**Background**

A maker of electric motors wants its own range of AC servo motors for robots, machine tools and packaging machines. Machine builders fit four frame sizes and expect each to bolt straight onto existing mounts. They run from outside drives. The maker will build 10,000 of each frame a year. Its lamination dies cut closed rings only, not hinged or jointed ones, and hand winding is too slow.

**Goals**

| Frame | 180 | 130 | 80 | 60 |
|---|---|---|---|---|
| Rated torque, N m | 27 | 6 | 2.39 | 1.27 |
| Peak torque, N m | 67 | 18 | 7.1 | 3.9 |
| Rated speed, rpm | 1500 | 2500 | 3000 | 3000 |
| Rated current, A | 16 | 6 | 3 | 2.8 |
| Side load at mid-shaft, N | 1600 | 490 | 390 | 245 |
| Thrust either way, N | 800 | 200 | 150 | 100 |
| Length behind mounting face, mm, at most | 305 | 190 | 155 | 145 |

- Bearing life of 12,000 h at rated speed, with side load and thrust together.
- Position feedback of 2500 pulses a turn, with commutation signals, on 5 V.
- The four motors together under 42 kg.
- Works cost of one of each frame: 420 dollars at most for the four.

**Constraints**

| Frame | 180 | 130 | 80 | 60 |
|---|---|---|---|---|
| Spigot h7 × height, mm | 114.3 × 3.2 | 110 × 5 | 70 × 3 | 50 × 3 |
| Bolt circle / holes, mm | 200 / 13.5 | 145 / 9 | 90 / 6 | 70 / 5.5 |
| Shaft, mm | 42 × 110 | 22 × 55 | 19 × 35 | 14 × 30 |
| Key, mm | 12 × 8 × 90 | 6 × 6 × 40 | 6 × 6 × 25 | 5 × 5 × 20 |
| Shaft-end thread | M16 | M6 | none | M5 |

- Flanges are square, as wide as the frame number.
- Supply is 220 V three-phase from the drive.
- Customers' cables end in MIL-DTL-5015 circular plugs for the two large frames, and in four-way and fifteen-way in-line plugs for the two small ones.
- Air up to 40 °C; no fan and no brake.
- IP65 at the body, with connections made.

# The design

**1. The 180 sizes the bearings, the 60 sizes the room**

The side load hangs outside the front bearing, so that bearing carries more than the load itself. On the 180 the bearings are 192.5 mm apart and the load acts 74.5 mm ahead of the front one: 1600 × 267 / 192.5 = 2,220 N. Thrust is 800 N plus 120 N of preload.

The bearing must slide over a 42 mm shaft, so its bore is 45 mm. A light 6009 would last under 6,000 h. A 6209 carries 0.56 × 2,220 + 1.8 × 920 = 2,900 N, and (33.2 / 2.9)³ million turns is over 16,000 h at 1500 rpm.

On the 60 the rotor enters from the front with its rear bearing on, so that bearing must pass the 30 mm stator bore. A 6001 is 28 mm outside and passes. A 6201 is 32 mm and does not.

**2. One coil on each tooth**

Coils that span several teeth need long end turns and have to be laid in. Hinged or segmented stators pack more copper, but the dies cannot cut them. I choose a closed ring with 12 teeth and one needle-wound coil on each. A lane stays free down each slot for the needle, and a glass-polyester wedge fills it afterwards.

The lane costs copper, most of all on the 60. Its two phases in series are 400 turns of about 125 mm in 0.53 mm wire: 3.9 Ω. Loss at rated current is 1.5 × 2.8² × 3.9 = 46 W cold, an estimated fifth more than a segmented stator would give.

**3. Torque without a fan**

Torque over twice the bore's volume gives the pull on the rotor's surface. On the 60 it is 1.27 / (2π × 0.015² × 0.049) = 18 kPa, and on the others about 15 kPa. That is a usual level for a motor cooled by its housing and flange alone.

Turns follow from the supply. On the 180, 27 × 157 / (3 × 16) = 88 V a phase, or 153 V between lines. The rest of the 220 V is for the winding's own drop and for peaks.

**4. A rotor that runs smoothly**

Eight poles against 12 teeth cog 24 times a turn, every 15°. Skewed magnets would cure it but are dear. Two rows of plain magnets, offset 7.5°, make the two halves cog against each other. Nibs on the rotor sheets place the magnets, and turning the rear half of the pack over gives the offset from a single die. Glass banding holds the magnets, with glue under them on the 180 and 130.

**5. A light housing that grips a hot stator**

The 180's housing holds about 1.35 million mm³ of metal: 3.6 kg in aluminium, 10.6 kg in steel. Steel would take the set past 42 kg. A cast housing needs a large die for each frame, while an extruded 6063 profile needs a cheap one and is sawn to any length. The cost aim settles it.

Aluminium grows away from the steel stator, by about 1.2 per mille at 125 °C. The stators are therefore shrunk in with at least that much interference: 0.20 mm on 166 mm, 0.08 mm on 54 mm. On all but the 60 that leaves almost nothing for tolerance. A spring pin in a notch backs up the fit. Alone on the 180 it would see 67 / 0.083 = 810 N, on a tip that stands 1 mm into the sheets. Whether they bear it must be worked out, or the interference raised.

**6. One bearing locates, one slides**

The front bearing takes thrust both ways. A shoulder and a circlip hold its inner ring. A lip in the flange and a screwed S355 retainer hold its outer ring, which stands 0.2 mm out of its seat so that the plate clamps it. The rear bearing slides under a wave washer, because housing and shaft grow differently.

**7. One encoder for forty thousand motors a year**

A housed encoder behind a flexible coupling takes some 55 mm. On the 60 that makes 97 + 55 = 152 mm, over the limit. A disc fixed straight to the shaft would be short, but its 0.8 mm gap to the sensor would move as the motor warms.

I give the disc its own brass hub and two 10 × 15 × 4 bearings in a 40 mm body. A 0.3 mm spring plate stops the body turning and gives way along the shaft. The disc has 1250 lines, which the sensor doubles. One size fits all frames, which serves the cost aim.

**8. Water out, current in**

O-rings seal flange and shield on every frame. Small covers use O-rings, large covers flat gaskets. Large frames carry the circular sockets, with the power socket on a cast box. Small frames have moulded leads leaving through PBT caps. Both small frames share one cap and one outlet. Each earth core has its own M4 screw on a bare spot face in the housing.

**9. Making**

- Flanges: A380 pressure die castings for 80 and 60; gravity-cast A356 for 130 and 180, whose sections reach 20 mm. Faces and seats are turned.
- Shields, covers, seal carriers and boxes: A380 die castings, with draft and machining stock where faces are cut.
- Housings: extruded, sawn, bored, tapped.
- Stator and rotor sheets: stamped from 0.5 mm M400-50A. Retainers: stamped, then drilled.
- Shafts: C45, turned, milled, ground on journals and seats.
- End insulators, caps, outlets: moulded PBT-GF30.
- Balancing rings, encoder hub and body: turned.
- Encoder spring: stamped from stainless spring steel. Encoder board: FR4, etched and populated. Gaskets under covers, boxes, caps and outlets: die-cut NBR.
- Bought: bearings, seals, magnets, liners, wedges, code disc, LED, sockets, plugs and fasteners.

**10. Assembly and service**

1. Stack the stator, add liners and insulators, wind, wedge, connect, varnish.
2. Pin the housing, heat it to 180 °C and drop the stator in from the front against its step.
3. With both ends open, connect earth and phases and fit the box or cap.
4. Build the rotor, band it and balance it. Press on the rear bearing, thread the retainer on, press on the front bearing and fit its circlip.
5. Set the dowels in the flange and bond in the seal carrier. Put the rotor in the flange and screw the retainer down. Its rim stands out past the rotor, so it can be held meanwhile. Press in the shaft seal.
6. Screw on the rear shield, then guide the rotor and flange in from the front, screw them on and fit the key.
7. Fit the encoder. Lock the rotor with direct current, turn the hub to the poles and tighten it. Slots in the spring trim 12° each way.
8. Plug in the harness and close the cover.

The front bearing can be changed with the seal carrier left in place.

**11. Check against the brief**

- Rated torque: to be tested. The estimate at rated current, warm, is 27.6, 6.4, 2.42 and 1.29 N m, so only the 130 has a real margin; the others have 1 to 2 %.
- Peak torque, rated speed and 40 °C without a fan: to be tested.
- Side load, thrust and life: met by calculation. The 180 is worst, at over 16,000 h against 12,000 h.
- Length: met, at 274.8, 169.8, 140 and 129 mm against 305, 190, 155 and 145 mm.
- Mass: to be weighed. The estimate, from catalogue masses of like motors, is 37.5 kg.
- Feedback: 2500 pulses and 8-pole commutation tracks by design, on 5 V; signals to be tested. Sensor and LED pins must be checked against their data sheets before boards are ordered.
- Mounting and cable interfaces: met, drawn to the brief's sizes and plug types. Shafts: keys, threads and overall lengths met; full diameter up to the mounting face missed. Each is 1 to 3 mm thicker over the last 5 to 7 mm before the mounting face, so a hub must stop about 2 mm short of the spigot. It needs that gap, because it turns and the spigot does not. It keeps 110 − 5 = 105, 55 − 7 = 48, 35 − 5 = 30 and 30 − 5 = 25 mm of shaft, which reach past the end of every key. The buyer must be asked whether that is enough; if not, the step and its seal must become smaller.
- IP65: to be tested. The small covers have only 1.5 mm of metal between O-ring and screw pockets, and under 1.2 mm at the mouth. The small frames' in-line plugs are not sealed.
- Closed laminations: met.
- Machine winding: missed as drawn. From the 180 down to the 60, the insulators' inner corners leave 2.2, 2.1, 1.5 and 1.3 mm, less 0.36 mm for the liners' lips, against needles of 2.6, 2.4, 1.5 and 1.2 mm. These corners must be bevelled before tooling. Even then the lips leave the 80 and 60 a lane of 1.54 and 1.24 mm, just 0.04 mm over the needle: the lane must be widened or the needle made thinner.
- Cost: not costed; parts and labour must be priced against the 420 dollars before release. The shared encoder, cap, outlet and large cover, the extruded housings and the plain magnets serve it.

design.py (build123d, millimetres) builds the pieces and their assembly, and ends with product, the parts list, where each made piece names the folder of its shop programs. Its other words: bodies: what moves as one, the first standing still; joins: how the copies of a body hold; joints: a tree, each at 0 in the pose drawn; cables: drawn only; order: each copy with the way it comes from, and how far; show: about six seconds of the product at work; stands: false if it is held, hung or bolted down; mounted: what a wall, door or bench holds; yearly: how many are made in a year; spec: the ratings, loads, sizes and flows of such a product; drives: what moves each axis. Part 1 of 3:

FILE: design.py
"""Four square-flange AC servo motors: 180, 130, 80 and 60 frame. 12 slots, 8 poles, 2500-pulse encoder, no brake.

In a motor's own coordinates z runs along the shaft from the flange's face to the rear, and y points up.
"""

import math
from collections import namedtuple
from functools import cache

from build123d import *


Bearing = namedtuple("Bearing", "name bore outer width grams")
Seal = namedtuple("Seal", "shaft outer width case grams")
Circlip = namedtuple("Circlip", "shaft thick groove slot band lug")  # DIN 471
Pin = namedtuple("Pin", "d length r", defaults=[0])  # ISO 8752; r: a dowel's distance from the axis
Wave = namedtuple("Wave", "outer inner thick high free newtons")
Key = namedtuple("Key", "width high length seat back angle")  # DIN 6885; back: from the shaft's end; angle: as the rotor stands
Socket = namedtuple("Socket", "name flange thick pitch screw shell high barrel deep pin pin_pitch grams")  # MIL-DTL-5015 box mount
Hood = namedtuple("Hood", "at high foot top front rear wall corner")  # foot, top: half widths; front, rear: the foot's ends from the socket's axis
Lug = namedtuple("Lug", "name ring thick reach barrel high")
Holes = namedtuple("Holes", "kind points along d depth")  # kind: drill, flat, sink, tap (blind) or tap through

PITCH = {2: 0.4, 2.5: 0.45, 3: 0.5, 4: 0.7, 5: 0.8, 6: 1, 8: 1.25, 16: 2}
CLEAR = {2: 2.4, 2.5: 2.9, 3: 3.4, 4: 4.5, 5: 5.5, 6: 6.6, 8: 9}
HEAD = {2: 3.8, 2.5: 4.5, 3: 5.5, 4: 7, 5: 8.5, 6: 10, 8: 13}  # ISO 4762
HEX_KEY = {2: 1.5, 2.5: 2, 3: 2.5, 4: 3, 5: 4, 6: 5, 8: 6}
REAR, FRONT, DOWN = (0, 0, 1), (0, 0, -1), (0, -1, 0)

STOCK, GRAVITY_STOCK = 0.5, 1.2  # on machined faces of pressure and gravity die castings
DRAFT_OUT, DRAFT_IN, DRAFT_DEEP = 1.5, 3, 1
LEAD_IN, SUNK = 0.5, 0.2  # a countersunk head lies this far under its face
SPIGOT_PLAY, SEAT_PLAY, BEARING_GRIP, PIN_PLAY = 0.04, 0.02, 0.01, 0.1  # on the diameter
NIP = 0.2  # the front bearing stands this far out of its hub, so that the retainer clamps it
KEY_GRIP = 0.02  # a P9 keyway
GASKET, GASKET_FITTED = 1, 0.8
SHIM = 0.2  # steel, between a wave washer and the aluminium
PRELOAD = 0.3  # a wave washer is drawn this far into its bearing; free, it is some 2 higher than its room
SLOTS, POLES, MAGNET_ROWS = 12, 8, 2
MAGNET_SPAN, MAGNET_EDGE, ROW_OFFSET = 38, 0.4, 7.5  # degrees, edge over crown thickness, degrees
MAGNET_GLUE, NIB_HIGH, NIB_PLAY = 0.03, 0.25, 0.05  # the nibs between the magnets: height over the crown's, and play a side
SHEET, LINER = 0.5, 0.18
CUFF = 2.5  # a liner stands this far out of the stack, and its lips this far up the coils: the creepage from wire to iron
TEETH = [360 / SLOTS * k for k in range(SLOTS)]
SLOT_TURN = math.pi / SLOTS  # from a tooth's middle to a slot's
LAND = 0.9  # the extruded bore stands this far in behind the stator, and stops it
GUARD_PROUD = 0.6  # an end insulator's walls stand this far over the coils' heads
EARTH_SCREW, EARTH_SPOT = 4, 0.2  # the lug lies on a bare spot face of this depth
LOCK_WASHER_D, LOCK_WASHER_W, LOCK_WASHER_T, LOCK_WASHER_FREE = 7.6, 1.5, 0.9, 1.8  # DIN 127 B
BOX_LUG, CAP_LUG = Lug("Earth lug M4", 8, 0.8, 6.4, 4.2, 6), Lug("Narrow earth lug M4", 7.2, 0.8, 5.4, 2.4, 4.5)

# The encoder, one size for all frames; its heights count from the rear shield's boss
BOSS_RECESS, BOSS_RECESS_R, COVER_CORD = 3, 20.5, 1
STUB_D, STUB_FROM, STUB_TO, STUB_THREAD = 6, -3.5, 7.5, 9
ENC_BEARING = Bearing("6700", 10, 15, 4, 2)
ENC_WAVE = Wave(14.8, 12.2, 0.15, 1, 1.8, 10)
ENC_CLIP, ENC_SHIM_D, ENC_SHIM = Circlip(10, 1, 9.6, 1.1, 1.8, 3.3), 12, 0.5  # the shim keeps the clip's lugs off what stands still
SPRING_T, SPRING_RING, SPRING_EAR_R, SPRING_TAB_R, SPRING_EAR_W = 0.3, (16.5, 19.5), 23, 12.3, 5
EAR_ANGLES, TAB_ANGLES, TRIM, TRIM_SLOT = (90, 270), (0, 180), 12, 2.7  # the ears' slots let the encoder turn this far each way
ENC_D, ENC_NOSE_D, ENC_NOSE, ENC_ROOM_D, ENC_RIB = 40, 30, 3, 29.2, 1
ENC_RIB_AT = SPRING_T + ENC_BEARING.width + ENC_WAVE.high
ENC_FLOOR = ENC_RIB_AT + ENC_RIB + ENC_BEARING.width
DISC_D, DISC_BORE, DISC_T, DISC_AT, DISC_TABLE_D, TRACK_R = 26, 8, 1, ENC_FLOOR + 1.5, 15, 11
SENSOR_GAP, SENSOR_HIGH = 0.8, 0.9
ENC_TOP = DISC_AT + DISC_T + SENSOR_GAP + SENSOR_HIGH
LED_D, LED_HIGH, LED_RIM_D, LED_RIM, LED_AT, LED_PITCH, LED_LEG = 4.7, 5, 5.3, 0.4, 5.6, 2.54, 1  # TO-46; it shines through the disc onto the sensor
LED_WAY_R, LED_WAY_D, LED_CHANNEL_W, LED_CHANNEL_DEEP, LED_PAD_PITCH = 17.3, 3.4, 3.2, 4, 1.27  # its two wires run through a channel and up the body's wall
HUB_SEAT, HUB_TOP, HUB_SLOT_W, HUB_SLOT_DEEP = 14.5, 19.5, 2.4, 2  # the screw's seat, and the slotted nose that stands through the board
BOARD_D, BOARD_T, BOARD_HOLE, BOARD_SCREW_R, BOARD_SCREW_ANGLES = 41, 1.6, 9, 17.6, (30, 150, 230, 310)
BOARD_DOWEL, BOARD_DOWEL_ANGLES, BOARD_DOWEL_HOLE = Pin(2, 6, BOARD_SCREW_R), (0, 190), 2.05
HEADER_W, HEADER_DEEP, HEADER_HIGH, HEADER_Y, HEADER_MOUTH, HEADER_PLUG = 17, 4.25, 2.9, 14.5, 2.6, 2
LOOP_R = 23  # the harness's slack lies round the encoder, in the small covers

# The encoder cover that both large frames share
COVER_LONG, COVER_WALL, COVER_LUG_R, COVER_LUG, COVER_LUG_HIGH = 46, 3.4, 48.5, 11, 5
PAD_Y, PAD_W, PAD_AT, PAD_WALL, PAD_STOCK = 49.5, 41, 23.2, 4.8, 1.3  # seat of the encoder's socket

STOP_W, STOP_DEEP, GASKET_RIM = 11, 1.6, 2.4  # a connector box's two feet, inside its gasket

# Cable caps of the small frames
CAP_W, CAP_FRONT, CAP_REAR, CAP_HIGH, CAP_WALL, CAP_SCREW_X, CAP_NOTCH, CAP_BOSS = 22, 14.5, 13.5, 12.2, 1.8, 8, 2.5, 7.6
CAP_CABLE_Z = 5.4
CAP_BAY, CAP_WIRE_X, CAP_EARTH_X, CAP_WIRE_HOLE, CAP_BUSH = 7.3, -5.2, 4.9, 6, 4.5  # wire hole and earth screw lie side by side, behind the cap's screws
SPLICE_D, SPLICE_LONG, SPLICE_PITCH, SPLICE_FRONT = 2.4, 7, 3, 6
OUTLET_W, OUTLET_LONG, OUTLET_HIGH, OUTLET_SCREW_X, OUTLET_EAR, OUTLET_EAR_HIGH, OUTLET_BACK = 18, 15, 7.2, 11.5, 7, 5.7, 9
GROMMET_NECK, GROMMET_SQUEEZE, GROMMET_FLANGE, GROMMET_TAIL, LEAD_D = 8, 0.2, 9.6, 2.5, 5.5
GROMMET_COLLAR, GROMMET_COLLAR_T = 11.4, 2  # outside the power cap
ANCHOR_W, ANCHOR_H, ANCHOR_T = 13.8, 9.6, 2.5  # a grommet's plate inside its cap, against pull and twist
SLEEVE_D, SLEEVE_LONG = 6.6, 12  # over the end of a power lead's sheath

SOCKET_32 = Socket("MS3102A-32-17P, 4 pins, 500 V 80 A", 57.2, 4, 44.45, 4, 50.8, 21.5, 47.6, 10, 5.7, 17, 110)
SOCKET_20 = Socket("MS3102A-20-4P, 4 pins, 500 V 23 A", 38.1, 3, 29.4, 3, 31.75, 16.5, 28.6, 8, 2.4, 9, 36)
SOCKET_SIGNAL = SOCKET_20._replace(name="MS3102A-20-29P, 17 pins, 500 V 13 A", pin=1.6)
SHELL_PITCH, CUP = 1.41, 3  # 18 threads an inch; solder cups behind a socket's barrel
EYE_THREAD, EYE_SHANK, EYE_COLLAR, EYE_OUTER, EYE_INNER = 8, 13, 20, 36, 20  # DIN 580 M8


class Frame:
    """A frame's sizes, and what follows from them. Names that end in _at or _end are z values.

    
    plate, neck: the flange's thickness at its corners, and where the housing begins
    ear, ear_edge, channel: half a flat's width, the radius at its edges, and the radius in the corner channel
    dish: the seal carrier's face as (radius, z); centre: thread and depth in the shaft's end
    retainer: bore, outside and thickness; windows: pitch radius and diameter; tongue: width and depth
    stator_grip, core_grip, ring_grip: interference on the diameter; the stator's is 1.2 per mille or more, which lasts to a housing at 125 C
    lane: what two coils leave free down their slot for the winding needle; edge: the radius that the wire is pulled round
    turns, strand: a coil's turns and its bare wire; parallel: a phase's four coils lie in parallel, else in series
    gap_r, shoe, root: radii of the stator's bore, the slots' tops and their floors; mouth: a slot's opening
    collar, seat, rear_shoulder: the shaft's diameters before, under and behind the rotor's sheets
    rated, peak: N m; radial: the load across the shaft, N."""

    box = cap_at = None
    parallel = False
    eyes = side_grooves = top_grooves = ()
    boss_d, boss_high = 80, 3  # the rear shield's pilot for the cover

    def __init__(self):
        self.half, self.bore_r = self.side / 2, self.stator_d / 2
        self.carrier_r = self.pilot / 2 - 1.5
        self.lip_r = self.retainer[0] / 2
        self.flange_stock = GRAVITY_STOCK if self.box else STOCK
        self.hub_end = self.bearing_at + self.front.width
        self.hub_face = self.hub_end - NIP
        self.stack_end = self.stack_at + self.stack
        self.pin_at = self.stack_end - 4  # its tip clocks and keys the stator, in a notch that runs the whole stack
        self.insulator = CUFF + self.edge
        self.sheets = round(self.stack / SHEET)
        self.magnet_r = self.gap_r - self.air_gap
        self.core_r = self.magnet_r - self.magnet
        self.boss_z = self.shield_end + self.boss_high
        self.seat_floor = self.boss_z - BOSS_RECESS - self.wall
        self.rear_at = self.seat_floor - SHIM - self.wave.high - self.rear.width
        self.cover_bore_r = self.boss_d / 2
        self.cover_at = self.shield_end + (GASKET_FITTED if self.box else 0)
        self.end = self.cover_at + COVER_LONG if self.box else self.end
        self.lug = BOX_LUG if self.box else CAP_LUG
        self.earth_point = (self.socket.pin_pitch / 2, self.half, self.earth_at) if self.box else (CAP_EARTH_X, self.half, self.cap_at + CAP_BAY)

    def beside(self, x, gap):
        """At this distance along a tooth, how far it is from its middle to a gap down the middle of the slot."""
        return x * math.tan(SLOT_TURN) - gap / 2 / math.cos(SLOT_TURN)

    def build(self, x):
        """A coil's thickness at this distance along its tooth."""
        return self.beside(x, self.lane) - self.tooth / 2 - LINER

    def head_z(self, x):
        """The coils' rear faces."""
        return self.stack_end + self.insulator + self.build(x)

    def screw_points(self, z, turn=1):
        """The frame's four screws, one beside each corner; turn = -1 gives the other side of each corner."""
        return circle_of(self.screw_circle / 2, [turn * self.screw_angle + 90 * k for k in range(4)], z)


class Frame180(Frame):
    stands_at, yaw = (0, 0), 0
    side, corner, plate, neck = 180, 18, 20, 20
    pilot, pilot_high, bolt_circle, bolt_hole = 114.3, 3.2, 200, 13.5  # the standard 180 mm servo flange
    screw, screw_circle, screw_angle, screw_pocket, screw_long, rear_screw_long = 8, 186, 33.5, 15, 25, 20
    ear, ear_edge, channel = 59, 4, 13
    groove_w, side_grooves = 5, ((-48.5, 12), (-38.5, 9), (-28.5, 6), (-18.5, 3.5), (18.5, 3.5), (28.5, 6), (38.5, 7))  # height, depth
    housing_end, shield_end = 222, 228
    shaft_d, shaft_out, shoulder, centre = 42, 110, 5, (16, 32)
    key = Key(12, 8, 90, 5, 5, 325)
    dish = ((36, -3.2), (38, -1.2), (45, -1.2), (46, -2.2), (49.5, -2.2), (50, -3.2))
    seal, seal_at = Seal(45, 65, 8, "red-brown", 30), -2.7
    box, socket, box_screw_long = Hood(191.5, 34.2, 32, 29, 41.5, 29.5, 3, 3), SOCKET_32, 45
    eyes = ((49, 97), (-49, 117))
    front, rear = Bearing("6209", 45, 85, 19, 410), Bearing("6206", 30, 62, 16, 200)
    bearing_at, carrier_back, wall, spigot, cord, ribs, rib_w = 10, 2, 5, 6, 2, 8, 4
    clip, wave = Circlip(45, 1.75, 42.5, 1.85, 4.7, 6.7), Wave(61.6, 52.3, 0.7, 2.8, 5.5, 120)
    retainer, retainer_r, retainer_screw, retainer_long, retainer_angles = (78, 130, 6.35), 56, 5, 16, (0, 90, 180, 270)
    dowel, dowel_angles = Pin(3, 12, 47), (45, 225)
    stator_d, gap_r, stack_at, stack, tooth, shoe, root, mouth = 166, 50, 58, 110, 13, 53, 73, 3.7
    lane, edge, guard, wire = 3.4, 1.5, 2.5, 3.4
    air_gap, band, magnet, ring, windows = 1, 0.4, 5, 4, (34, 10)
    collar, seat, rear_shoulder, tongue = 54, 48, 38, (8, 2.5)
    wire_hole, earth_at = (197, 22), 174
    stator_grip, pin, core_grip, ring_grip = 0.2, Pin(4, 8), 0.05, 0.09
    turns, strand, parallel, grade, coil_grams, magnet_grams = 98, 1.06, True, "N38SH", 222, 50
    rated, peak, rpm, amps, radial, kg = 27, 67, 1500, 16, 1600, 25.5


class Frame130(Frame):
    stands_at, yaw = (204.5, 101), -2.4
    side, corner, plate, neck = 130, 14, 12, 20
    pilot, pilot_high, bolt_circle, bolt_hole = 110, 5, 145, 9  # the standard 130 mm servo flange
    screw, screw_circle, screw_angle, screw_pocket, screw_long, rear_screw_long = 6, 136, 33.5, 11.5, 25, 20
    ear, ear_edge, channel = 43.5, 4, 9
    groove_w, side_grooves = 3, ((-33.5, 6), (-28, 5), (-22.5, 4), (22.5, 4), (28, 5), (33.5, 3))  # height, depth
    top_grooves = ((-33.5, 2.5), (-28, 2.5), (28, 2.5), (33.5, 2.5))
    housing_end, shield_end = 115, 123
    shaft_d, shaft_out, shoulder, centre = 22, 55, 7, (6, 22)
    key = Key(6, 6, 40, 3.5, 0, 340)
    dish = ((27, -5), (28, -4.2), (31, -4.2), (32, -3.4), (39, -3.4), (39.5, -4.2), (48.5, -4.2), (49, -5))
    seal, seal_at = Seal(25, 47, 7, "steel", 22), -5
    box, socket, box_screw_long = Hood(90.5, 24.5, 19.7, 19.2, 20.5, 20.5, 2.2, 2.5), SOCKET_20, 35
    front, rear = Bearing("6305", 25, 62, 17, 230), Bearing("6204", 20, 47, 14, 106)
    bearing_at, carrier_back, wall, spigot, cord, ribs, rib_w = 8, 0, 4, 5, 1.5, 8, 3.5
    clip, wave = Circlip(25, 1.2, 23.9, 1.3, 3, 4.4), Wave(46.6, 39.2, 0.6, 2.2, 3.9, 90)
    retainer, retainer_r, retainer_screw, retainer_long, retainer_angles = (56, 100, 4.76), 43, 4, 12, (0, 90, 180, 270)
    dowel, dowel_angles = Pin(3, 12, 34.3), (45, 225)
    stator_d, gap_r, stack_at, stack, tooth, shoe, root, mouth = 120, 38, 43.5, 45, 9.6, 40.2, 52.6, 3.2
    lane, edge, guard, wire = 2.9, 1, 2, 2.2
    air_gap, band, magnet, ring, windows = 0.8, 0.3, 4, 3, (23, 9)
    collar, seat, rear_shoulder, tongue = 34, 28, 26, (6, 2)
    wire_hole, earth_at = (101, 9), 91.5
    stator_grip, pin, core_grip, ring_grip = 0.15, Pin(3, 6), 0.03, 0.06
    turns, strand, grade, coil_grams, magnet_grams = 49, 1, "N38SH", 49, 12.5
    rated, peak, rpm, amps, radial, kg = 6, 18, 2500, 6, 490, 7.4


class Frame80(Frame):
    stands_at, yaw = (355.5, -65), -5.5
    side, corner, plate, neck = 80, 6, 8, 12
    pilot, pilot_high, bolt_circle, bolt_hole = 70, 3, 90, 6  # the standard 80 mm servo flange
    screw, screw_circle, screw_angle, screw_pocket, screw_long, rear_screw_long = 4, 83.5, 58, 8, 16, 12
    ear, ear_edge, channel = 26, 2, 6.5
    housing_end, shield_end, end, cap_at, cover_screw_long = 108, 113, 140, 88.5, 30
    shaft_d, shaft_out, shoulder, centre = 19, 35, 5, None
    key = Key(6, 6, 25, 3.5, 0, 130)
    dish = ((16, -0.6), (16.6, 0), (24, 0), (25.2, -0.6), (30.8, -0.6), (32, -3))
    seal, seal_at = Seal(20, 28, 4, "red-brown", 2.5), -0.6
    front, rear = Bearing("6204", 20, 47, 14, 106), Bearing("6202", 15, 35, 11, 45)
    bearing_at, carrier_back, wall, spigot, cord, ribs, rib_w = 7, 2, 3, 4, 1, 6, 5
    clip, wave = Circlip(20, 1.2, 19, 1.3, 2.6, 4), Wave(34.6, 29, 0.4, 1.7, 3.8, 60)
    retainer, retainer_r, retainer_screw, retainer_long, retainer_angles = (42, 63, 2.66), 28, 2.5, 25, (90, 210, 330)
    dowel, dowel_angles, boss_d = Pin(2, 6, 27), (30, 150), 71
    stator_d, gap_r, stack_at, stack, tooth, shoe, root, mouth = 74, 22, 35, 51, 5.6, 23.4, 32.6, 2.2
    lane, edge, guard, wire = 1.9, 0.7, 1.5, 1.4
    air_gap, band, magnet, ring, windows = 0.6, 0.2, 3, 2.5, None
    collar, seat, rear_shoulder, tongue = 26, 21, 19, (4, 1.5)
    stator_grip, pin, core_grip, ring_grip = 0.09, Pin(2, 4), 0.025, 0.045
    turns, strand, grade, coil_grams, magnet_grams = 55, 0.65, "N45SH", 22.5, 6
    rated, peak, rpm, amps, radial, kg = 2.39, 7.1, 3000, 3, 390, 3.0


class Frame60(Frame):
    stands_at, yaw = (151.5, -150.5), -5.1
    side, corner, plate, neck = 60, 4, 7.5, 11
    pilot, pilot_high, bolt_circle, bolt_hole = 50, 3, 70, 5.5  # the standard 60 mm servo flange
    screw, screw_circle, screw_angle, screw_pocket, screw_long, rear_screw_long = 3, 63, 58, 6.4, 14, 10
    ear, ear_edge, channel = 20, 1.5, 4.75
    housing_end, shield_end, end, cap_at, cover_screw_long = 93, 97, 129, 78.5, 35
    shaft_d, shaft_out, shoulder, centre = 14, 30, 5, (5, 12)
    key = Key(5, 5, 20, 3, 2, 220)
    dish = ((16.4, -1), (17.6, 0), (22.4, 0), (22.7, -3))
    seal, seal_at = Seal(15, 24, 5, "black", 2.5), -1
    front, rear = Bearing("6202", 15, 35, 11, 45), Bearing("6001", 12, 28, 8, 22)
    bearing_at, carrier_back, wall, spigot, cord, ribs, rib_w = 7, 2, 2.5, 4, 1, 6, 5.4
    clip, wave = Circlip(15, 1, 14.3, 1.1, 2.2, 3.6), Wave(27.6, 23, 0.3, 1.4, 3.4, 40)
    retainer, retainer_r, retainer_screw, retainer_long, retainer_angles = (31, 47, 2.28), 20.3, 2, 20, (90, 210, 330)
    dowel, dowel_angles, boss_d, boss_high = Pin(2, 6, 20.3), (30, 150), 52, 4
    stator_d, gap_r, stack_at, stack, tooth, shoe, root, mouth = 54, 15, 29, 49, 3.6, 16.2, 24.1, 1.9
    lane, edge, guard, wire = 1.6, 0.6, 1.1, 1.4
    air_gap, band, magnet, ring, windows = 0.5, 0.2, 2.5, 2, None
    collar, seat, rear_shoulder, tongue = 20, 17, 16, (4, 1.2)
    stator_grip, pin, core_grip, ring_grip = 0.08, Pin(2, 4), 0.02, 0.04
    turns, strand, grade, coil_grams, magnet_grams = 50, 0.53, "N45SH", 12.5, 3.2
    rated, peak, rpm, amps, radial, kg = 1.27, 3.9, 3000, 2.8, 245, 1.6


def polar(r, angle):
    return r * math.cos(math.radians(angle)), r * math.sin(math.radians(angle))


def circle_of(r, angles, z):
    return [(*polar(r, angle), z) for angle in angles]


F180, F130, F80, F60 = FRAMES = Frame180(), Frame130(), Frame80(), Frame60()
CORNERS = (45, 135, 225, 315)
UPRIGHT = (Align.CENTER, Align.CENTER, Align.MIN)
HANGING = (Align.CENTER, Align.CENTER, Align.MAX)


# ---------------------------------------------------------------- features that several pieces share

def half_section(points):
    """A closed (radius, z) outline, to revolve about z."""
    with BuildSketch(Plane.XZ) as section:
        Polygon(*points, align=None)
    return section.sketch


def drafted(sketch, start, end, draft, edge=0):
    """The sketch's faces, narrowing from z = start to z = end, where their edges are rounded."""
    solids = []
    for face in sketch.faces():
        solid = Solid.extrude_taper(face if face.normal_at().Z > 0 else -face, (0, 0, abs(end - start)), draft)
        if edge:
            solid = solid.fillet(edge, solid.faces().sort_by(Axis.Z)[-1].edges())
        solids.append((solid if end > start else solid.mirror(Plane.XY)).translate((0, 0, start)))
    return solids


def slope(depth, draft):
    return depth * math.tan(math.radians(draft))


def core_drill(thread):
    return round(thread - PITCH[thread] + 0.001, 1 if thread > 3 else 2)


def drilled_depth(holes):
    """How deep the drill's full diameter goes."""
    return holes.depth + 2 * PITCH[holes.d] if holes.kind == "tap" else holes.depth


def drilled(*groups):
    """The rooms that drills, countersinks and taps leave. Threads are plain."""
    rooms = []
    for holes in groups:
        r, deep = holes.d / 2, drilled_depth(holes)
        outline = [(r, 0), (r, deep), (0, deep)]
        if holes.kind == "sink":
            outline = [(r, 0), (0, r)]
        elif holes.kind == "drill":
            outline[-1] = (0, deep + 0.6 * r)
        elif holes.kind == "tap":
            core = core_drill(holes.d) / 2
            outline = [(r, 0), (r, holes.depth), (core, holes.depth), (core, deep), (0, deep + 0.6 * core)]
        room = Solid.revolve(half_section([(0, -1), (r, -1), *outline]).face(), 360, Axis.Z)
        rooms += [Plane(point, z_dir=holes.along) * room for point in holes.points]
    return rooms


def body_outline(f):
    """Four flats, with a channel along each corner for the mounting bolts."""
    with BuildSketch() as outline:
        Rectangle(f.side, 2 * f.ear)
        Rectangle(2 * f.ear, f.side)
        reach = lambda v: max(abs(v.X), abs(v.Y))
        corners = outline.vertices()
        fillet([v for v in corners if reach(v) < f.ear + 0.1], f.channel)
        fillet([v for v in outline.vertices() if reach(v) > f.half - 0.1], f.ear_edge)
    return outline.sketch


def gland(r, cord, face, way):
    """An O-ring's recess at the mouth of a bore of radius r, as (radius, z). Its lead-in is wider than the free ring."""
    return [(r + a * cord, face + way * b * cord) for a, b in ((1.15, 0), (0.8, 0.5), (0.8, 1.4))] + [(r + 0.2, face + way * 1.4 * cord), (r, face + way * (1.4 * cord + 0.4))]


def pockets(inner, outer, ribs, rib_w, first, bosses=(), boss_d=0):
    """The rooms between a hub, a spigot and the ribs that tie them. A boss runs into the hub."""
    with BuildSketch() as rooms:
        Circle(outer)
        Circle(inner, mode=Mode.SUBTRACT)
        with PolarLocations(outer / 2, ribs, first):
            Rectangle(outer + 2, rib_w, mode=Mode.SUBTRACT)
        for x, y, _ in bosses:
            SlotCenterPoint((x / 2, y / 2), (x, y), boss_d, mode=Mode.SUBTRACT)
        fillet(rooms.vertices(), min(2.5, (outer - inner) / 4 + 0.6))
    return rooms.sketch


def ear_cores(f, turns, d, start, end):
    """Tapered pins in the ears that take the frame's screws (1), or in those beside them (-1)."""
    with BuildSketch() as pins:
        with Locations(*[p for turn in turns for p in f.screw_points(0, turn)]):
            Circle(d / 2)
    return drafted(pins.sketch, start, end, 2)


# ---------------------------------------------------------------- front flange

def flange_cuts(f):
    """The turned faces as (radius, z): outside and inside at the front, outside and inside at the rear."""
    c, pilot, spigot, seat, far = LEAD_IN, f.pilot / 2 - 0.01, f.bore_r - SPIGOT_PLAY / 2, f.front.outer / 2, 0.71 * f.side
    top = -f.pilot_high
    return ([(f.carrier_r, top), (pilot - 0.3, top), (pilot, top + 0.3), (pilot, 0), (far, 0)],
            [(f.carrier_r + 0.3, top), (f.carrier_r, top + 0.3), (f.carrier_r, f.carrier_back), (f.lip_r, f.carrier_back)],
            [(seat, f.hub_face), (spigot - c, f.hub_face), (spigot, f.hub_face - c), (spigot, f.neck), (far, f.neck)],
            [(seat + c, f.hub_face), (seat, f.hub_face - c), (seat, f.bearing_at), (f.lip_r, f.bearing_at), (f.lip_r, f.carrier_back)])


def dowel_top(f):
    """The retainer's two dowels end just inside its back."""
    return f.hub_end + f.retainer[2] - 0.3


def flange_holes(f):
    """From the front, and from the rear. The large frames' retainers are screwed on from inside."""
    bolts, deep = circle_of(f.bolt_circle / 2, CORNERS, 0), f.screw + 0.5
    front = [Holes("drill", bolts, REAR, f.bolt_hole, f.plate + 0.5), Holes("flat", f.screw_points(0), REAR, f.screw_pocket, deep),
             Holes("drill", f.screw_points(0), REAR, CLEAR[f.screw], f.neck + 0.5)]
    rear = [Holes("drill", circle_of(f.dowel.r, f.dowel_angles, f.hub_face), FRONT, f.dowel.d, f.dowel.length - dowel_top(f) + f.hub_face)]
    if f.box:
        front.append(Holes("sink", bolts, REAR, f.bolt_hole + 1, 0))
        rear.append(Holes("tap", circle_of(f.retainer_r, f.retainer_angles, f.hub_face), FRONT, f.retainer_screw, round(f.retainer_long - f.retainer[2] + 2)))
    else:
        front.append(Holes("drill", circle_of(f.retainer_r, f.retainer_angles, f.carrier_back), REAR, CLEAR[f.retainer_screw], f.hub_face - f.carrier_back + 0.5))
    return front, rear


def flange_casting(f):
    s = f.flange_stock
    seat, end, top = f.front.outer / 2 - s + 0.2, f.hub_face + s, -f.pilot_high - s
    with BuildSketch() as square:
        RectangleRounded(f.side, f.side, f.corner)
    bosses = circle_of(f.retainer_r, f.retainer_angles, 0) if f.box else []
    rooms = pockets(f.front.outer / 2 + f.wall, f.bore_r - (f.wall if f.box else 2), f.ribs, f.rib_w, 90, bosses, 2 * f.retainer_screw + 1)
    with BuildPart() as casting:
        add(drafted(square.sketch, -s, f.plate + s * (f.plate == f.neck), DRAFT_DEEP))
        if f.neck > f.plate:
            add(drafted(body_outline(f), -s, f.neck + s, DRAFT_DEEP))
        spigot, pilot = f.bore_r + s - 0.2, f.pilot / 2 + s
        revolve(half_section([(0, top), (pilot, top), (pilot + 0.1, -s), (spigot, -s), (spigot + slope(end - f.neck, DRAFT_OUT), f.neck), (spigot, end), (0, end)]), Axis.Z)
        add(drafted(rooms, end, f.carrier_back + f.wall, DRAFT_IN, 0.8), mode=Mode.SUBTRACT)
        recess, floor, lip, ledge = f.carrier_r - s + 0.2, f.carrier_back - s, f.lip_r - s, f.bearing_at + s
        revolve(half_section([(0, top), (recess, top), (recess - slope(floor - top, DRAFT_IN), floor), (lip - slope(ledge - floor, DRAFT_IN), floor), (lip, ledge),
                              (seat - slope(end - ledge, 2), ledge), (seat, end), (0, end)]), Axis.Z, mode=Mode.SUBTRACT)
        hole = f.bolt_hole / 2 - s + 0.2
        with Locations(*circle_of(f.bolt_circle / 2, CORNERS, -s)):
            Cone(hole - slope(f.plate + 2 * s, 2), hole, f.plate + 2 * s, align=UPRIGHT, mode=Mode.SUBTRACT)
        if not f.box:  # the thick ears are cored
            add(ear_cores(f, (1, -1), CLEAR[f.screw] - 0.3, f.neck + s, 2), mode=Mode.SUBTRACT)
    return casting.part


@cache
def make_flange(f):  # the face's edge is broken 0.3, which is not drawn
    front_out, front_in, rear_out, rear_in = flange_cuts(f)
    with BuildPart() as flange:
        add(flange_casting(f))
        revolve(half_section(front_out[1:] + rear_out[:0:-1] + rear_in + front_in[-2::-1]), Axis.Z, mode=Mode.INTERSECT)
        for holes in flange_holes(f):
            add(drilled(*holes), mode=Mode.SUBTRACT)
        if not f.box:  # the screws' pockets run out through the edge
            with BuildSketch():
                with PolarLocations(0, 4):
                    with Locations(f.screw_points(0)[0]):
                        Rectangle(f.screw_pocket, f.screw_pocket, align=(Align.CENTER, Align.MIN))
            extrude(amount=f.screw + 0.5, mode=Mode.SUBTRACT)
    return flange.part


# ---------------------------------------------------------------- seal carrier and bearing retainer

def carrier_sizes(f):
    """Outer radius, the hub's radius, the seal's floor and the hub's end."""
    floor = f.seal_at + f.seal.width
    return f.carrier_r - SPIGOT_PLAY / 2, min(f.seal.outer / 2 + 3, f.lip_r - 0.5), floor, floor + 1.2


def carrier_cuts(f):
    """The turned faces: rim and seal's seat from the front, hub and back from the rear."""
    rim, hub, floor, end = carrier_sizes(f)
    seat, top = f.seal.outer / 2, f.dish[0][1]
    return ([(rim, -f.pilot_high), (rim, f.carrier_back - 0.4), (rim - 0.4, f.carrier_back)],
            [(seat + 0.3, top), (seat, top + 0.6), (seat, floor), (seat - 1.5, floor), (seat - 1.5, end)],
            [(seat - 1.5, end), (hub - 0.3, end), (hub, end - 0.3), (hub, f.carrier_back), (rim - 0.4, f.carrier_back), (rim, f.carrier_back - 0.4)])


def carrier_holes(f):
    return [] if f.box else [Holes("drill", circle_of(f.retainer_r, f.retainer_angles, f.dish[-2][1]), REAR, CLEAR[f.retainer_screw], 3.5)]


CARRIER_GRIP = 5  # the hub is cast this much longer, for the lathe to hold


def carrier_casting(f):
    rim, hub, floor, end = carrier_sizes(f)
    s, seat, top, back, far = STOCK, f.seal.outer / 2 - STOCK, f.dish[0][1], f.carrier_back + STOCK, end + CARRIER_GRIP
    lip = seat - 1.5
    with BuildPart() as casting:
        revolve(half_section([(lip - slope(far - floor, DRAFT_IN), far), (lip, floor - s), (seat - slope(floor - top, DRAFT_IN), floor - s), (seat, top), *f.dish,
                              (rim + s, -f.pilot_high), (rim + 0.3, back), (hub + s, back), (hub + s - slope(far - back, DRAFT_OUT), far)]), Axis.Z)
    return casting.part


@cache
def make_seal_carrier(f):
    rim, seat, back = carrier_cuts(f)
    with BuildPart() as carrier:
        revolve(half_section([*seat[::-1], *f.dish, *rim, *back[-3:0:-1]]), Axis.Z)
        if not f.box:
            add(drilled(*carrier_holes(f)), mode=Mode.SUBTRACT)
    return carrier.part


def retainer_holes(f):
    """For the dowels, and for the screws."""
    thick = f.retainer[2]
    dowels, points = Holes("drill", circle_of(f.dowel.r, f.dowel_angles, thick), FRONT, f.dowel.d + PIN_PLAY, thick), circle_of(f.retainer_r, f.retainer_angles, thick)
    if f.box:
        return [dowels, Holes("drill", points, FRONT, CLEAR[f.retainer_screw], thick), Holes("sink", points, FRONT, 2.24 * f.retainer_screw + 2 * SUNK, 0)]
    return [dowels, Holes("tap through", points, FRONT, f.retainer_screw, thick)]


@cache
def make_bearing_retainer(f):
    inner, outer, thick = f.retainer
    with BuildPart() as retainer:
        with BuildSketch():
            Circle(outer / 2)
            Circle(inner / 2, mode=Mode.SUBTRACT)
        extrude(amount=thick)
        add(drilled(*retainer_holes(f)), mode=Mode.SUBTRACT)
    return retainer.part


# ---------------------------------------------------------------- housing

def housing_section(f):
    """The extruded profile."""
    with BuildSketch() as section:
        add(body_outline(f))
        for grooves, first in ((f.side_grooves, 0), (f.top_grooves, 90)):
            for across, depth in grooves:
                with PolarLocations(f.half, 2, first):
                    with Locations((0, across)):
                        RectangleRounded(2 * depth, f.groove_w, 1, mode=Mode.SUBTRACT)
        Circle(f.bore_r - LAND, mode=Mode.SUBTRACT)
    return section.sketch


def housing_cuts(f):
    """The bores for flange and stator, and for the shield, each with the recess for its O-ring."""
    def bore(face, way, stop):
        return [*gland(f.bore_r, f.cord, face, way), (f.bore_r, stop), (f.bore_r - LAND, stop)]
    return bore(f.neck, 1, f.stack_end), bore(f.housing_end, -1, f.housing_end - f.spigot - 0.3)


def socket_points(socket, y, z):
    return [(a * socket.pitch / 2, y, z + b * socket.pitch / 2) for a in (-1, 1) for b in (-1, 1)]


def housing_holes(f):
    """At the front, at the rear and on top."""
    wall = lambda x: f.half - math.sqrt((f.bore_r - LAND) ** 2 - x ** 2) + 0.2
    front = [Holes("tap", f.screw_points(f.neck), REAR, f.screw, f.screw_long + f.screw + 0.5 - f.neck + 2)]
    rear = [Holes("tap", f.screw_points(f.housing_end), FRONT, f.screw, f.rear_screw_long - (f.shield_end - f.housing_end - shield_sink(f)) + 2)]
    if f.box:
        s, (at, d) = f.socket, f.wire_hole
        top = [Holes("drill", [(0, f.half, at)], DOWN, d, wall(d / 2)), Holes("tap through", socket_points(s, f.half, f.box.at), DOWN, s.screw, wall(s.pitch / 2 + s.screw / 2))]
        if f.eyes:
            top.append(Holes("tap", [(x, f.half, z) for x, z in f.eyes], DOWN, EYE_THREAD, EYE_SHANK + 2))
    else:
        rear.append(Holes("tap", f.screw_points(f.housing_end, -1), FRONT, 3, 7.5))
        top = [Holes("drill", [(CAP_WIRE_X, f.half, f.cap_at + CAP_BAY)], DOWN, CAP_WIRE_HOLE, wall(CAP_WIRE_HOLE / 2 - CAP_WIRE_X)),
               Holes("tap through", [(-CAP_SCREW_X, f.half, f.cap_at), (CAP_SCREW_X, f.half, f.cap_at)], DOWN, 2.5, wall(CAP_SCREW_X + 1.25))]
    top += [Holes("tap through", [f.earth_point], DOWN, EARTH_SCREW, wall(f.earth_point[0] + EARTH_SCREW / 2)), Holes("flat", [f.earth_point], DOWN, round(f.lug.ring + 0.4, 1), EARTH_SPOT),
            Holes("drill", [(0, f.half, f.pin_at)], DOWN, f.pin.d, wall(f.pin.d / 2))]
    return front, rear, top


@cache
def make_housing(f):
    with BuildPart() as housing:
        with BuildSketch(Plane.XY.offset(f.neck)):
            add(housing_section(f))
        extrude(amount=f.housing_end - f.neck)
        for bore in housing_cuts(f):
            revolve(half_section([(0, bore[0][1]), *bore[:-1], (0, bore[-1][1])]), Axis.Z, mode=Mode.SUBTRACT)
        for holes in housing_holes(f):
            add(drilled(*holes), mode=Mode.SUBTRACT)
    return housing.part


# ---------------------------------------------------------------- rear shield

def shield_sink(f):
    """How far the screws' heads are sunk into the shield."""
    return f.shield_end - f.housing_end - 5 if f.box else 0


def shield_cuts(f):
    """The turned faces: spigot, bearing seat, and the boss for cover and encoder."""
    c, spigot, seat, boss, far = LEAD_IN, f.bore_r - SPIGOT_PLAY / 2, (f.rear.outer + SEAT_PLAY) / 2, f.cover_bore_r - SPIGOT_PLAY / 2, math.hypot(f.half, f.ear) + 1
    nose, hub, hole = f.housing_end - f.spigot, f.rear_at - 0.6, f.rear.bore / 2 + 1
    return ([(spigot - c, nose), (spigot, nose + c), (spigot, f.housing_end), (far, f.housing_end)],
            [(seat + c, hub), (seat, hub + c), (seat, f.seat_floor), (hole, f.seat_floor), (hole, f.boss_z - BOSS_RECESS)],
            [(BOSS_RECESS_R, f.boss_z), (boss - 0.3, f.boss_z), (boss, f.boss_z - 0.6), (boss, f.shield_end), (far, f.shield_end)])


def shield_holes(f):
    thick = f.shield_end - f.housing_end + 0.5
    holes = [Holes("drill", f.screw_points(f.shield_end), FRONT, CLEAR[f.screw], thick), Holes("tap", circle_of(SPRING_EAR_R, EAR_ANGLES, f.boss_z), FRONT, 2.5, 4.4)]
    if f.box:
        return holes + [Holes("flat", f.screw_points(f.shield_end), FRONT, HEAD[f.screw] + 0.5, shield_sink(f)), Holes("tap", circle_of(COVER_LUG_R, CORNERS, f.shield_end), FRONT, 4, 7.2)]
    return holes + [Holes("drill", f.screw_points(f.shield_end, -1), FRONT, CLEAR[3], thick)]


def shield_cores(f):
    return ear_cores(f, (1, -1), CLEAR[f.screw] - 0.3, f.housing_end - STOCK, f.shield_end - 2) if f.box else []


def shield_casting(f):
    s, seat = STOCK, f.rear.outer / 2
    face, nose, hub_z, back, top = f.housing_end - s, f.housing_end - f.spigot, f.rear_at - 0.6, f.shield_end + s, f.boss_z + s
    hub, spigot, boss, floor = seat + f.wall + 0.5, f.bore_r + 0.3, f.cover_bore_r + 0.3, f.boss_z - BOSS_RECESS
    rooms = pockets(hub + slope(nose - hub_z, DRAFT_OUT) + 0.3, f.bore_r - min(f.wall, 3.5), 8 if f.box else 4, 3.2 if f.box else 5, 0)
    with BuildPart() as casting:
        add(drafted(body_outline(f), face, back, DRAFT_OUT))
        revolve(half_section([(0, hub_z), (hub, hub_z), (hub + slope(nose - hub_z, DRAFT_OUT), nose), (spigot, nose), (spigot + slope(f.spigot, DRAFT_OUT), face), (boss + 0.1, back), (boss, top), (0, top)]), Axis.Z)
        add(drafted(rooms, nose, f.shield_end - f.wall + (0 if f.box else 1), DRAFT_IN, 0.8), mode=Mode.SUBTRACT)
        if f.box:
            add(shield_cores(f), mode=Mode.SUBTRACT)
            with Locations(*circle_of(COVER_LUG_R, CORNERS, f.shield_end - 2)):  # bosses for the cover's screws
                Cone(3.6, 4, 9, align=HANGING)
            revolve(half_section([(SPRING_EAR_R + 3.3, top), (SPRING_EAR_R + 3.6, floor), (f.cover_bore_r - 2.8, floor), (f.cover_bore_r - 2.5, top)]), Axis.Z, mode=Mode.SUBTRACT)
        hole, ledge = f.rear.bore / 2 + 1 - s, f.seat_floor - s
        revolve(half_section([(0, hub_z), (seat - 0.3, hub_z), (seat - 0.3 - slope(ledge - hub_z, 2), ledge), (hole, ledge), (hole - slope(floor - ledge, DRAFT_IN), floor),
                              (BOSS_RECESS_R - 0.3, floor), (BOSS_RECESS_R, top), (0, top)]), Axis.Z, mode=Mode.SUBTRACT)
    return casting.part


@cache
def make_rear_shield(f):
    spigot, seat, boss = shield_cuts(f)
    with BuildPart() as shield:
        add(shield_casting(f))
        revolve(half_section([(spigot[0][0], seat[0][1]), *spigot, *boss[:0:-1], (seat[-1][0], f.boss_z), *seat[-2::-1]]), Axis.Z, mode=Mode.INTERSECT)
        add(drilled(*shield_holes(f)), mode=Mode.SUBTRACT)
    return shield.part


# ---------------------------------------------------------------- encoder covers; z = 0 is the mouth

def cover_cut(f):
    """The small covers' turned bore, with the recess for the O-ring."""
    r, deep = f.cover_bore_r, f.boss_high + ENC_NOSE + 0.5
    return [*gland(r, COVER_CORD, 0, 1), (r, deep), (r - 1, deep)]


def cover_seat(f):
    """Height and place of the milled seat for the socket or the cable outlet."""
    return (PAD_Y, PAD_AT) if f.box else (f.half - 0.8, f.end - f.shield_end - OUTLET_BACK)


COVER_POCKET, COVER_NOTCH = 5, 7  # depths of the pockets over the shield's screws, and of those for the cover's own


def cover_holes(f):
    """From the mouth, and on top."""
    (y, z), long = cover_seat(f), f.end - f.shield_end
    if f.box:
        return ([Holes("drill", circle_of(COVER_LUG_R, CORNERS, 0), REAR, CLEAR[4], COVER_LUG_HIGH + 0.5)],
                [Holes("tap through", socket_points(SOCKET_SIGNAL, y, z), DOWN, 3, PAD_WALL + 1.3)])
    return ([Holes("drill", f.screw_points(0, -1), REAR, CLEAR[3], long - COVER_NOTCH + 0.3)],
            [Holes("drill", [(0, y, z)], DOWN, CAP_WIRE_HOLE, 5), Holes("tap through", [(-OUTLET_SCREW_X, y, z), (OUTLET_SCREW_X, y, z)], DOWN, 2.5, 7.5)])


def screw_notches(f, turn, wide):
    """A round-ended pocket at each frame screw, open to the flat beside it."""
    x, y, _ = f.screw_points(0)[0]
    with BuildSketch() as notches:
        with PolarLocations(0, 4):
            with Locations((turn * x, y + 5)):
                SlotCenterToCenter(10, wide, rotation=90)
                with Locations((turn * 4, 0)):
                    Rectangle(8, 10 + wide)
    return notches.sketch


def keyhole(r, wide, high):
    """The large cover's section: a drum, and the pad under the socket."""
    with BuildSketch() as drum:
        Circle(r)
        RectangleRounded(wide, high, 2.5, align=(Align.CENTER, Align.MIN))
        fillet([v for v in drum.vertices() if abs(math.hypot(v.X, v.Y) - r) < 0.01 and v.Y > r / 2], 3)
    return drum.sketch


def cover_lugs():
    with BuildSketch() as lugs:
        with PolarLocations(COVER_LUG_R - 5, 4, 45):
            SlotCenterToCenter(10, COVER_LUG)
    return lugs.sketch


def cover_outline(f):
    return keyhole(f.cover_bore_r + 0.2 + COVER_WALL, PAD_W, PAD_Y + PAD_STOCK)


def cover_mouth(f):
    return keyhole(f.cover_bore_r + 0.2, PAD_W - 2 * COVER_WALL, PAD_Y - PAD_WALL)


def cover_rooms(f):
    """What the die's core forms: the inside, and on the small frames the pockets over the shield's screws."""
    if f.box:
        return drafted(cover_mouth(f), 0, COVER_LONG - 3, DRAFT_DEEP, 1.5)
    with BuildSketch() as mouth:
        Circle(f.cover_bore_r - 0.3)
    floor = f.end - f.cover_at - f.wall
    rooms = drafted(mouth.sketch, -STOCK, floor, DRAFT_OUT, 2) + drafted(screw_notches(f, 1, HEAD[f.screw] + 0.9), -STOCK, COVER_POCKET, DRAFT_OUT)
    if f is F80:  # its thick ears are cored
        rooms += ear_cores(f, (1,), CLEAR[f.screw], COVER_POCKET - 1, floor - 2) + ear_cores(f, (-1,), CLEAR[f.screw], -STOCK, floor - COVER_NOTCH)
    return rooms


def socket_port():
    """The way for the socket's barrel, formed by a slide."""
    r = SOCKET_SIGNAL.barrel / 2 + 0.5
    return Solid.make_cone(r, r + slope(30, 2), 30, Plane((0, 34, PAD_AT), z_dir=(0, 1, 0)))


def cover_casting(f):
    long = f.end - f.cover_at
    with BuildPart() as casting:
        if f.box:
            add(drafted(cover_outline(f), 0, long, DRAFT_DEEP, 1))
            add(drafted(cover_lugs(), 0, COVER_LUG_HIGH, DRAFT_OUT))
            add(socket_port(), mode=Mode.SUBTRACT)
        else:
            add(drafted(body_outline(f), -STOCK, long, DRAFT_DEEP, 0.8))
            add(drafted(screw_notches(f, -1, HEAD[3] + 0.9), long, long - COVER_NOTCH, DRAFT_OUT), mode=Mode.SUBTRACT)
        add(cover_rooms(f), mode=Mode.SUBTRACT)
    return casting.part


@cache
def make_encoder_cover(f):
    (y, z), bore = cover_seat(f), cover_cut(f)
    with BuildPart() as cover:
        add(cover_casting(f))
        if not f.box:
            Box(2 * f.side, 2 * f.side, 1, align=HANGING, mode=Mode.SUBTRACT)
            revolve(half_section([(0, 0), *bore[:-1], (0, bore[-1][1])]), Axis.Z, mode=Mode.SUBTRACT)
        with Locations((0, y, -1 if f.box else z - OUTLET_LONG / 2 - 0.5)):
            Box(2 * f.ear, 5, 60, align=(Align.CENTER, Align.MIN, Align.MIN), mode=Mode.SUBTRACT)
        for holes in cover_holes(f):
            add(drilled(*holes), mode=Mode.SUBTRACT)
    return cover.part


def cover_gasket_outline():
    with BuildSketch() as outline:
        add(keyhole(F130.cover_bore_r + 0.2 + COVER_WALL, PAD_W, PAD_Y))
        add(cover_lugs())
        add(cover_mouth(F130), mode=Mode.SUBTRACT)
        with PolarLocations(COVER_LUG_R, 4, 45):
            Circle(CLEAR[4] / 2, mode=Mode.SUBTRACT)
    return outline.sketch


@cache
def make_cover_gasket():
    with BuildPart() as gasket:
        extrude(cover_gasket_outline(), GASKET)
    return gasket.part


# ---------------------------------------------------------------- connector boxes and cable caps; z = 0 is the foot, y points to the flange

def box_section(f, z, inset=0):
    """The box's outline at height z."""
    b = f.box
    half, front, rear = (foot + (b.top - foot) * z / b.high - inset for foot in (b.foot, b.front, b.rear + 0.3))
    with BuildSketch(Plane.XY.offset(z)) as section:
        with Locations((0, (front - rear) / 2)):
            RectangleRounded(2 * half, front + rear, max(b.corner - inset, 1.5))
    return section.sketch


def box_screws(f, z):
    return [(x, y, z) for x, _, y in socket_points(f.socket, 0, 0)]


def box_holes(f):
    return [Holes("drill", box_screws(f, f.box.high), FRONT, CLEAR[f.socket.screw], f.box.high + 0.2)]


def box_stops(f):
    """The two feet stand on bare metal: they earth the box, and set the gasket's squeeze."""
    inset = GASKET_RIM + 0.3 + STOP_DEEP / 2
    return [(0, f.box.front - inset), (0, inset - f.box.rear)]


def box_room(f):
    b, s = f.box, f.socket
    with BuildSketch() as bosses:  # each is tied to the walls beside it
        for x, y, _ in box_screws(f, 0):
            if y > 0 and b.front > b.rear:
                with Locations((x + math.copysign(5, x), y)):
                    SlotCenterToCenter(10, CLEAR[s.screw] + 5)
            else:
                with Locations((x + math.copysign(5, x), y + math.copysign(5, y))):
                    RectangleRounded(CLEAR[s.screw] + 14.4, CLEAR[s.screw] + 14.4, CLEAR[s.screw] / 2 + 2.2)
        for _, y in box_stops(f):  # a rib over each stop
            with Locations((0, y + math.copysign(3, y))):
                RectangleRounded(STOP_W + 2, STOP_DEEP + 7.6, 1.5)
    with BuildPart() as room:
        loft([box_section(f, 0, b.wall), box_section(f, b.high - b.wall, b.wall + 0.3)])
        add(drafted(bosses.sketch, b.high, -1, DRAFT_DEEP), mode=Mode.SUBTRACT)
        Cone(s.barrel / 2 + 0.4 + slope(b.high, DRAFT_DEEP), s.barrel / 2 + 0.4, b.high, align=UPRIGHT)
        if b.front > b.rear:  # the tapered box's thick bosses are cored
            with Locations(*box_screws(f, 0)):
                Cone(CLEAR[s.screw] / 2 - 0.1, CLEAR[s.screw] / 2 - 0.7, b.high, align=UPRIGHT)
    return room.part


def box_casting(f):
    with BuildSketch() as stops:
        with Locations(*box_stops(f)):
            RectangleRounded(STOP_W, STOP_DEEP, 0.6)
    with BuildPart() as casting:
        loft([box_section(f, 0), box_section(f, f.box.high)])
        fillet(casting.faces().sort_by(Axis.Z)[-1].edges(), 1)
        add(box_room(f), mode=Mode.SUBTRACT)
        add(drafted(stops.sketch, 0, -GASKET_FITTED, DRAFT_IN))
    return casting.part


@cache
def make_connector_box(f):
    with BuildPart() as box:
        add(box_casting(f))
        add(drilled(*box_holes(f)), mode=Mode.SUBTRACT)
    return box.part


def box_gasket_outline(f):
    b, inner = f.box, f.socket.pitch - CLEAR[f.socket.screw] - 2 * GASKET_RIM
    with BuildSketch() as outline:
        add(box_section(f, 0))
        with Locations((0, (b.front - b.rear) / 2)):
            RectangleRounded(inner, b.front + b.rear - 2 * GASKET_RIM, 1.5, mode=Mode.SUBTRACT)
        with Locations(*box_screws(f, 0)):
            Circle(CLEAR[f.socket.screw] / 2, mode=Mode.SUBTRACT)
    return outline.sketch


@cache
def make_box_gasket(f):
    with BuildPart() as gasket:
        extrude(box_gasket_outline(f), GASKET)
    return gasket.part


def side_slots(x, wide):
    """A round-ended slot from each of two screws outward."""
    with BuildSketch() as slots:
        with Locations((-x - 4, 0), (x + 4, 0)):
            SlotCenterToCenter(8, wide)
    return slots.sketch


def cap_outline(inset=0):
    with BuildSketch() as outline:
        with Locations((0, (CAP_FRONT - CAP_REAR) / 2)):
            RectangleRounded(CAP_W - 2 * inset, CAP_FRONT + CAP_REAR - 2 * inset, 2 if not inset else 1.2)
    return outline.sketch


def cap_mouth():
    with BuildSketch() as mouth:
        add(cap_outline(CAP_WALL))
        add(side_slots(CAP_SCREW_X, CAP_BOSS), mode=Mode.SUBTRACT)
        fillet([v for v in mouth.vertices() if abs(v.Y) < 5 and abs(v.X) > CAP_SCREW_X + 0.5], 0.8)
    return mouth.sketch


def cap_room():
    pins = [Solid.make_cone(CLEAR[2.5] / 2 + 0.1, CLEAR[2.5] / 2 - 0.05, CAP_HIGH - CAP_NOTCH, Plane((x, 0, 0))) for x in (-CAP_SCREW_X, CAP_SCREW_X)]
    return drafted(cap_mouth(), 0, CAP_HIGH - CAP_WALL, DRAFT_DEEP) + pins


def arch(r):
    """A D on the cap's foot, round over the lead's axis; its sides have draft."""
    x, y = polar(r, DRAFT_IN)
    foot = x + slope(CAP_CABLE_Z + y, DRAFT_IN)
    with BuildSketch() as outline:
        with BuildLine():
            ThreePointArc((x, y), (0, r), (-x, y))
            Polyline((-x, y), (-foot, -CAP_CABLE_Z), (foot, -CAP_CABLE_Z), (x, y))
        make_face()
    return outline.sketch


PORT_PLANE = Plane((0, CAP_FRONT - CAP_WALL - 0.1, CAP_CABLE_Z), x_dir=(-1, 0, 0), z_dir=(0, 1, 0))  # the inner face of the cap's front wall


def cap_port():
    """The notch by which the cap comes down over the grommet's neck."""
    return Solid.extrude(PORT_PLANE.offset(-1) * arch(GROMMET_NECK / 2).face(), (0, CAP_WALL + 2, 0))

@cache
def make_power_cap():
    with BuildPart() as cap:
        add(drafted(cap_outline(), 0, CAP_HIGH, DRAFT_DEEP, 0.8))
        add(drafted(side_slots(CAP_SCREW_X, HEAD[2.5] + 0.7), CAP_HIGH, CAP_HIGH - CAP_NOTCH, DRAFT_DEEP), mode=Mode.SUBTRACT)
        add(cap_room(), mode=Mode.SUBTRACT)
        add(cap_port(), mode=Mode.SUBTRACT)
    return cap.part


def cap_gasket_outline():
    with BuildSketch() as outline:
        add(cap_outline())
        add(cap_mouth(), mode=Mode.SUBTRACT)
        add(side_slots(CAP_SCREW_X, 3.1), mode=Mode.SUBTRACT)
    return outline.sketch


@cache
def make_cap_gasket():
    with BuildPart() as gasket:
        extrude(cap_gasket_outline(), GASKET)
    return gasket.part


def outlet_room():
    with BuildSketch() as room:
        RectangleRounded(OUTLET_W - 2 * CAP_WALL, OUTLET_LONG - 2 * CAP_WALL, 1.2)
    pins = [Solid.make_cone(CLEAR[2.5] / 2 + 0.05, CLEAR[2.5] / 2 - 0.05, OUTLET_EAR_HIGH, Plane((x, 0, 0))) for x in (-OUTLET_SCREW_X, OUTLET_SCREW_X)]
    return drafted(room.sketch, 0, OUTLET_HIGH - CAP_WALL, DRAFT_DEEP) + pins + [Solid.make_cone(GROMMET_NECK / 2 + 0.1, GROMMET_NECK / 2 - 0.02, OUTLET_HIGH)]


@cache
def make_encoder_outlet():
    with BuildSketch() as block:
        RectangleRounded(OUTLET_W, OUTLET_LONG, 2)
    with BuildSketch() as ears:
        SlotCenterToCenter(2 * OUTLET_SCREW_X, OUTLET_EAR)
    with BuildPart() as outlet:
        add(drafted(block.sketch, 0, OUTLET_HIGH, DRAFT_DEEP, 0.8))
        add(drafted(ears.sketch, 0, OUTLET_EAR_HIGH, DRAFT_DEEP))
        add(outlet_room(), mode=Mode.SUBTRACT)
    return outlet.part


def outlet_gasket_outline():
    with BuildSketch() as outline:
        RectangleRounded(2 * OUTLET_SCREW_X + OUTLET_EAR, OUTLET_LONG, 5)
        Circle(4, mode=Mode.SUBTRACT)
        add(side_slots(OUTLET_SCREW_X, 3.1), mode=Mode.SUBTRACT)
    return outline.sketch


@cache
def make_outlet_gasket():
    with BuildPart() as gasket:
        extrude(outlet_gasket_outline(), GASKET)
    return gasket.part


# ---------------------------------------------------------------- stator

# The teeth are needle-wound. The needles are 1.2, 1.5, 2.4 and 2.6 wide (60 to 180 frame), and bare copper fills 39 to 42 % of a slot.

def about_slot(along_tooth):
    """Points given on the tooth beside a slot, and their mirror images, with the slot about the +x axis."""
    half = [(x * math.cos(SLOT_TURN) + y * math.sin(SLOT_TURN), y * math.cos(SLOT_TURN) - x * math.sin(SLOT_TURN)) for x, y in along_tooth]
    return half + [(x, -y) for x, y in half[::-1] if y < -0.01]


def slot_wall(f, inset=0):
    """From the corner under a tooth's shoe to the middle of the slot's floor."""
    root, flank = f.root - inset, f.tooth / 2 + inset
    return [(f.shoe + inset, flank), (root, flank), (root, f.beside(root, 0))]


def slots(f):
    with BuildSketch() as all_slots:
        with PolarLocations(0, SLOTS, 180 / SLOTS):
            Polygon(*about_slot([(x, f.beside(x, f.mouth)) for x in (0.9 * f.gap_r, f.shoe)] + slot_wall(f)), align=None)
    return all_slots.sketch


@cache
def make_stator_sheet(f):
    with BuildPart() as sheet:
        with BuildSketch():
            Circle(f.bore_r + f.stator_grip / 2)
            with Locations((0, f.half - f.pin.length - PIN_PLAY)):  # the notch for the housing's pin
                RectangleRounded(f.pin.d + PIN_PLAY, 3, 0.25, align=(Align.CENTER, Align.MIN), mode=Mode.SUBTRACT)
            Circle(f.gap_r, mode=Mode.SUBTRACT)
            add(slots(f), mode=Mode.SUBTRACT)
        extrude(amount=SHEET)
    return sheet.part


def insulator_rim(f):
    return f.root / math.cos(SLOT_TURN) + 0.8 * f.guard


@cache
def make_end_insulator(f):  # the liners' cuffs stand in its windows, and place it
    with BuildPart() as spoke:
        with Locations((f.shoe - 0.5, 0, 0)):
            Box(f.root - f.shoe + 1, f.tooth, f.insulator, align=(Align.MIN, Align.CENTER, Align.MIN))
        fillet(spoke.edges().filter_by(Axis.X).group_by(Axis.Z)[-1], f.edge)
        for face, back in ((f.shoe, f.gap_r + 0.1), (f.root, f.root + f.guard)):  # these walls keep a coil's head off the rotor and off the housing
            with BuildSketch(mode=Mode.PRIVATE) as guard:
                with Locations(((face + back) / 2, 0)):
                    Rectangle(abs(face - back), 2 * f.beside(face, f.mouth))
            add(drafted(guard.sketch, 0, f.insulator + f.build(face) + GUARD_PROUD, 0.6))
    with BuildPart() as insulator:
        with BuildSketch():
            Circle(insulator_rim(f))
            RegularPolygon(f.root, SLOTS, major_radius=False, rotation=180 / SLOTS, mode=Mode.SUBTRACT)
        extrude(amount=CUFF)
        with PolarLocations(0, SLOTS):
            add(spoke.part)
    return insulator.part


@cache
def make_slot_liner(f):
    """Its lips line the slot's mouth while the needle runs, and are then tucked up over the coils."""
    def skin(inset):
        return [(x, f.beside(x, f.lane - 2 * (LINER - inset))) for x in (f.shoe + CUFF, f.shoe + inset)] + slot_wall(f, inset)
    with BuildPart() as liner:
        with BuildSketch():
            Polygon(*about_slot(skin(LINER)[::-1] + skin(0)), align=None)
        extrude(amount=f.stack / 2 + CUFF, both=True)
    return liner.part


@cache
def make_slot_wedge(f):
    """Fills the needle's lane: it shuts the slot and parts the phases, and its shoulders hook behind the liner's lips."""
    neck, lip = f.lane - 2 * LINER, f.shoe + CUFF
    with BuildPart() as wedge:
        with BuildSketch():
            Polygon(*about_slot([(x, f.beside(x, gap)) for x, gap in ((f.shoe, neck), (lip, neck), (lip, f.lane), (f.root - LINER, f.lane))]), align=None)
        extrude(amount=f.stack / 2 + f.insulator + f.build(f.shoe), both=True)
    return wedge.part


@cache
def make_coil(f):  # wound on the tooth along +x, its turns drawn as one solid
    core_w, core_long = f.tooth + 2 * LINER, f.stack + 2 * f.insulator
    with BuildPart() as coil:
        for x in (f.shoe + LINER, f.root - LINER):
            with BuildSketch(Plane.YZ.offset(x)):
                RectangleRounded(core_w + 2 * f.build(x), core_long + 2 * f.build(x), f.edge + f.build(x))
        loft()
        with BuildSketch(Plane.YZ):
            RectangleRounded(core_w, core_long, f.edge)
        extrude(amount=f.bore_r, mode=Mode.SUBTRACT)
    return coil.part


# ---------------------------------------------------------------- rotor

def shaft_steps(f):
    """Each diameter, and the z at which it ends. The output is h6 for a hub; the journals are k5."""
    return [(f.shaft_d, -f.shoulder), (f.front.bore + BEARING_GRIP, f.hub_end), (f.collar, f.stack_at - f.ring), (f.seat, f.stack_end + f.ring + 1.5),
            (f.rear_shoulder, f.rear_at), (f.rear.bore + BEARING_GRIP, f.boss_z + STUB_FROM), (STUB_D - SEAT_PLAY, f.boss_z + STUB_TO)]


GROUND_STEPS = (0, 1, 3, 5, 6)  # output, journals, rotor seat and stub


def shaft_outline(f, stock=0):
    """(radius, z) from the output's end to the stub's, with this much stock on the ground steps. Each step has a lead-in; a low one is a taper."""
    steps = [(d / 2, end, stock * (k in GROUND_STEPS)) for k, (d, end) in enumerate(shaft_steps(f))]
    points = []
    for before, after in zip([(0, -f.shaft_out, 0), *steps], [*steps, (0, 0, 0)]):
        way, z = 1 if after[0] > before[0] else -1, before[1]
        (low, _, low_more), (high, _, more) = sorted((before, after))
        if high - low < 1.1:
            step = [(low + low_more, z + way * 2 * low_more), (high + more, z + way * 2 * (high - low + more))]
        else:
            lead = min(0.3 + high / 30, 0.3 if high == f.collar / 2 else 0.8)
            step = [(low + low_more, z)] * (low > 0) + [(high - lead, z), (high + more, z + way * (lead + more))]
        points += step[::way]
    return points


def shaft_holes(f):
    """At the output's end and in the stub."""
    tip, stub = [(0, 0, -f.shaft_out)], [(0, 0, f.boss_z + STUB_TO)]
    output = [Holes("tap", tip, REAR, *f.centre), Holes("sink", tip, REAR, f.centre[0] * 1.1, 0)] if f.centre else [Holes("drill", tip, REAR, 2, 4), Holes("sink", tip, REAR, 3.6, 0)]
    return output, [Holes("tap", stub, FRONT, 3, STUB_THREAD), Holes("sink", stub, FRONT, 3.6, 0)]


def keyways(f):
    """Width, floor, and the z of both round ends' centres: the output's keyway, and the one for the rotor's sheets."""
    k, (wide, deep) = f.key, f.tongue
    start, floor = -f.shaft_out + k.back, f.seat / 2 - deep
    run_out = shaft_steps(f)[3 if floor > f.rear_shoulder / 2 else 4][1]
    return [(k.width - KEY_GRIP, f.shaft_d / 2 - k.seat, start + (k.width / 2 if k.back else -k.width), start + k.length - k.width / 2),
            (wide, floor, f.stack_at - f.ring + 0.8 + wide / 2, run_out + wide / 2)]
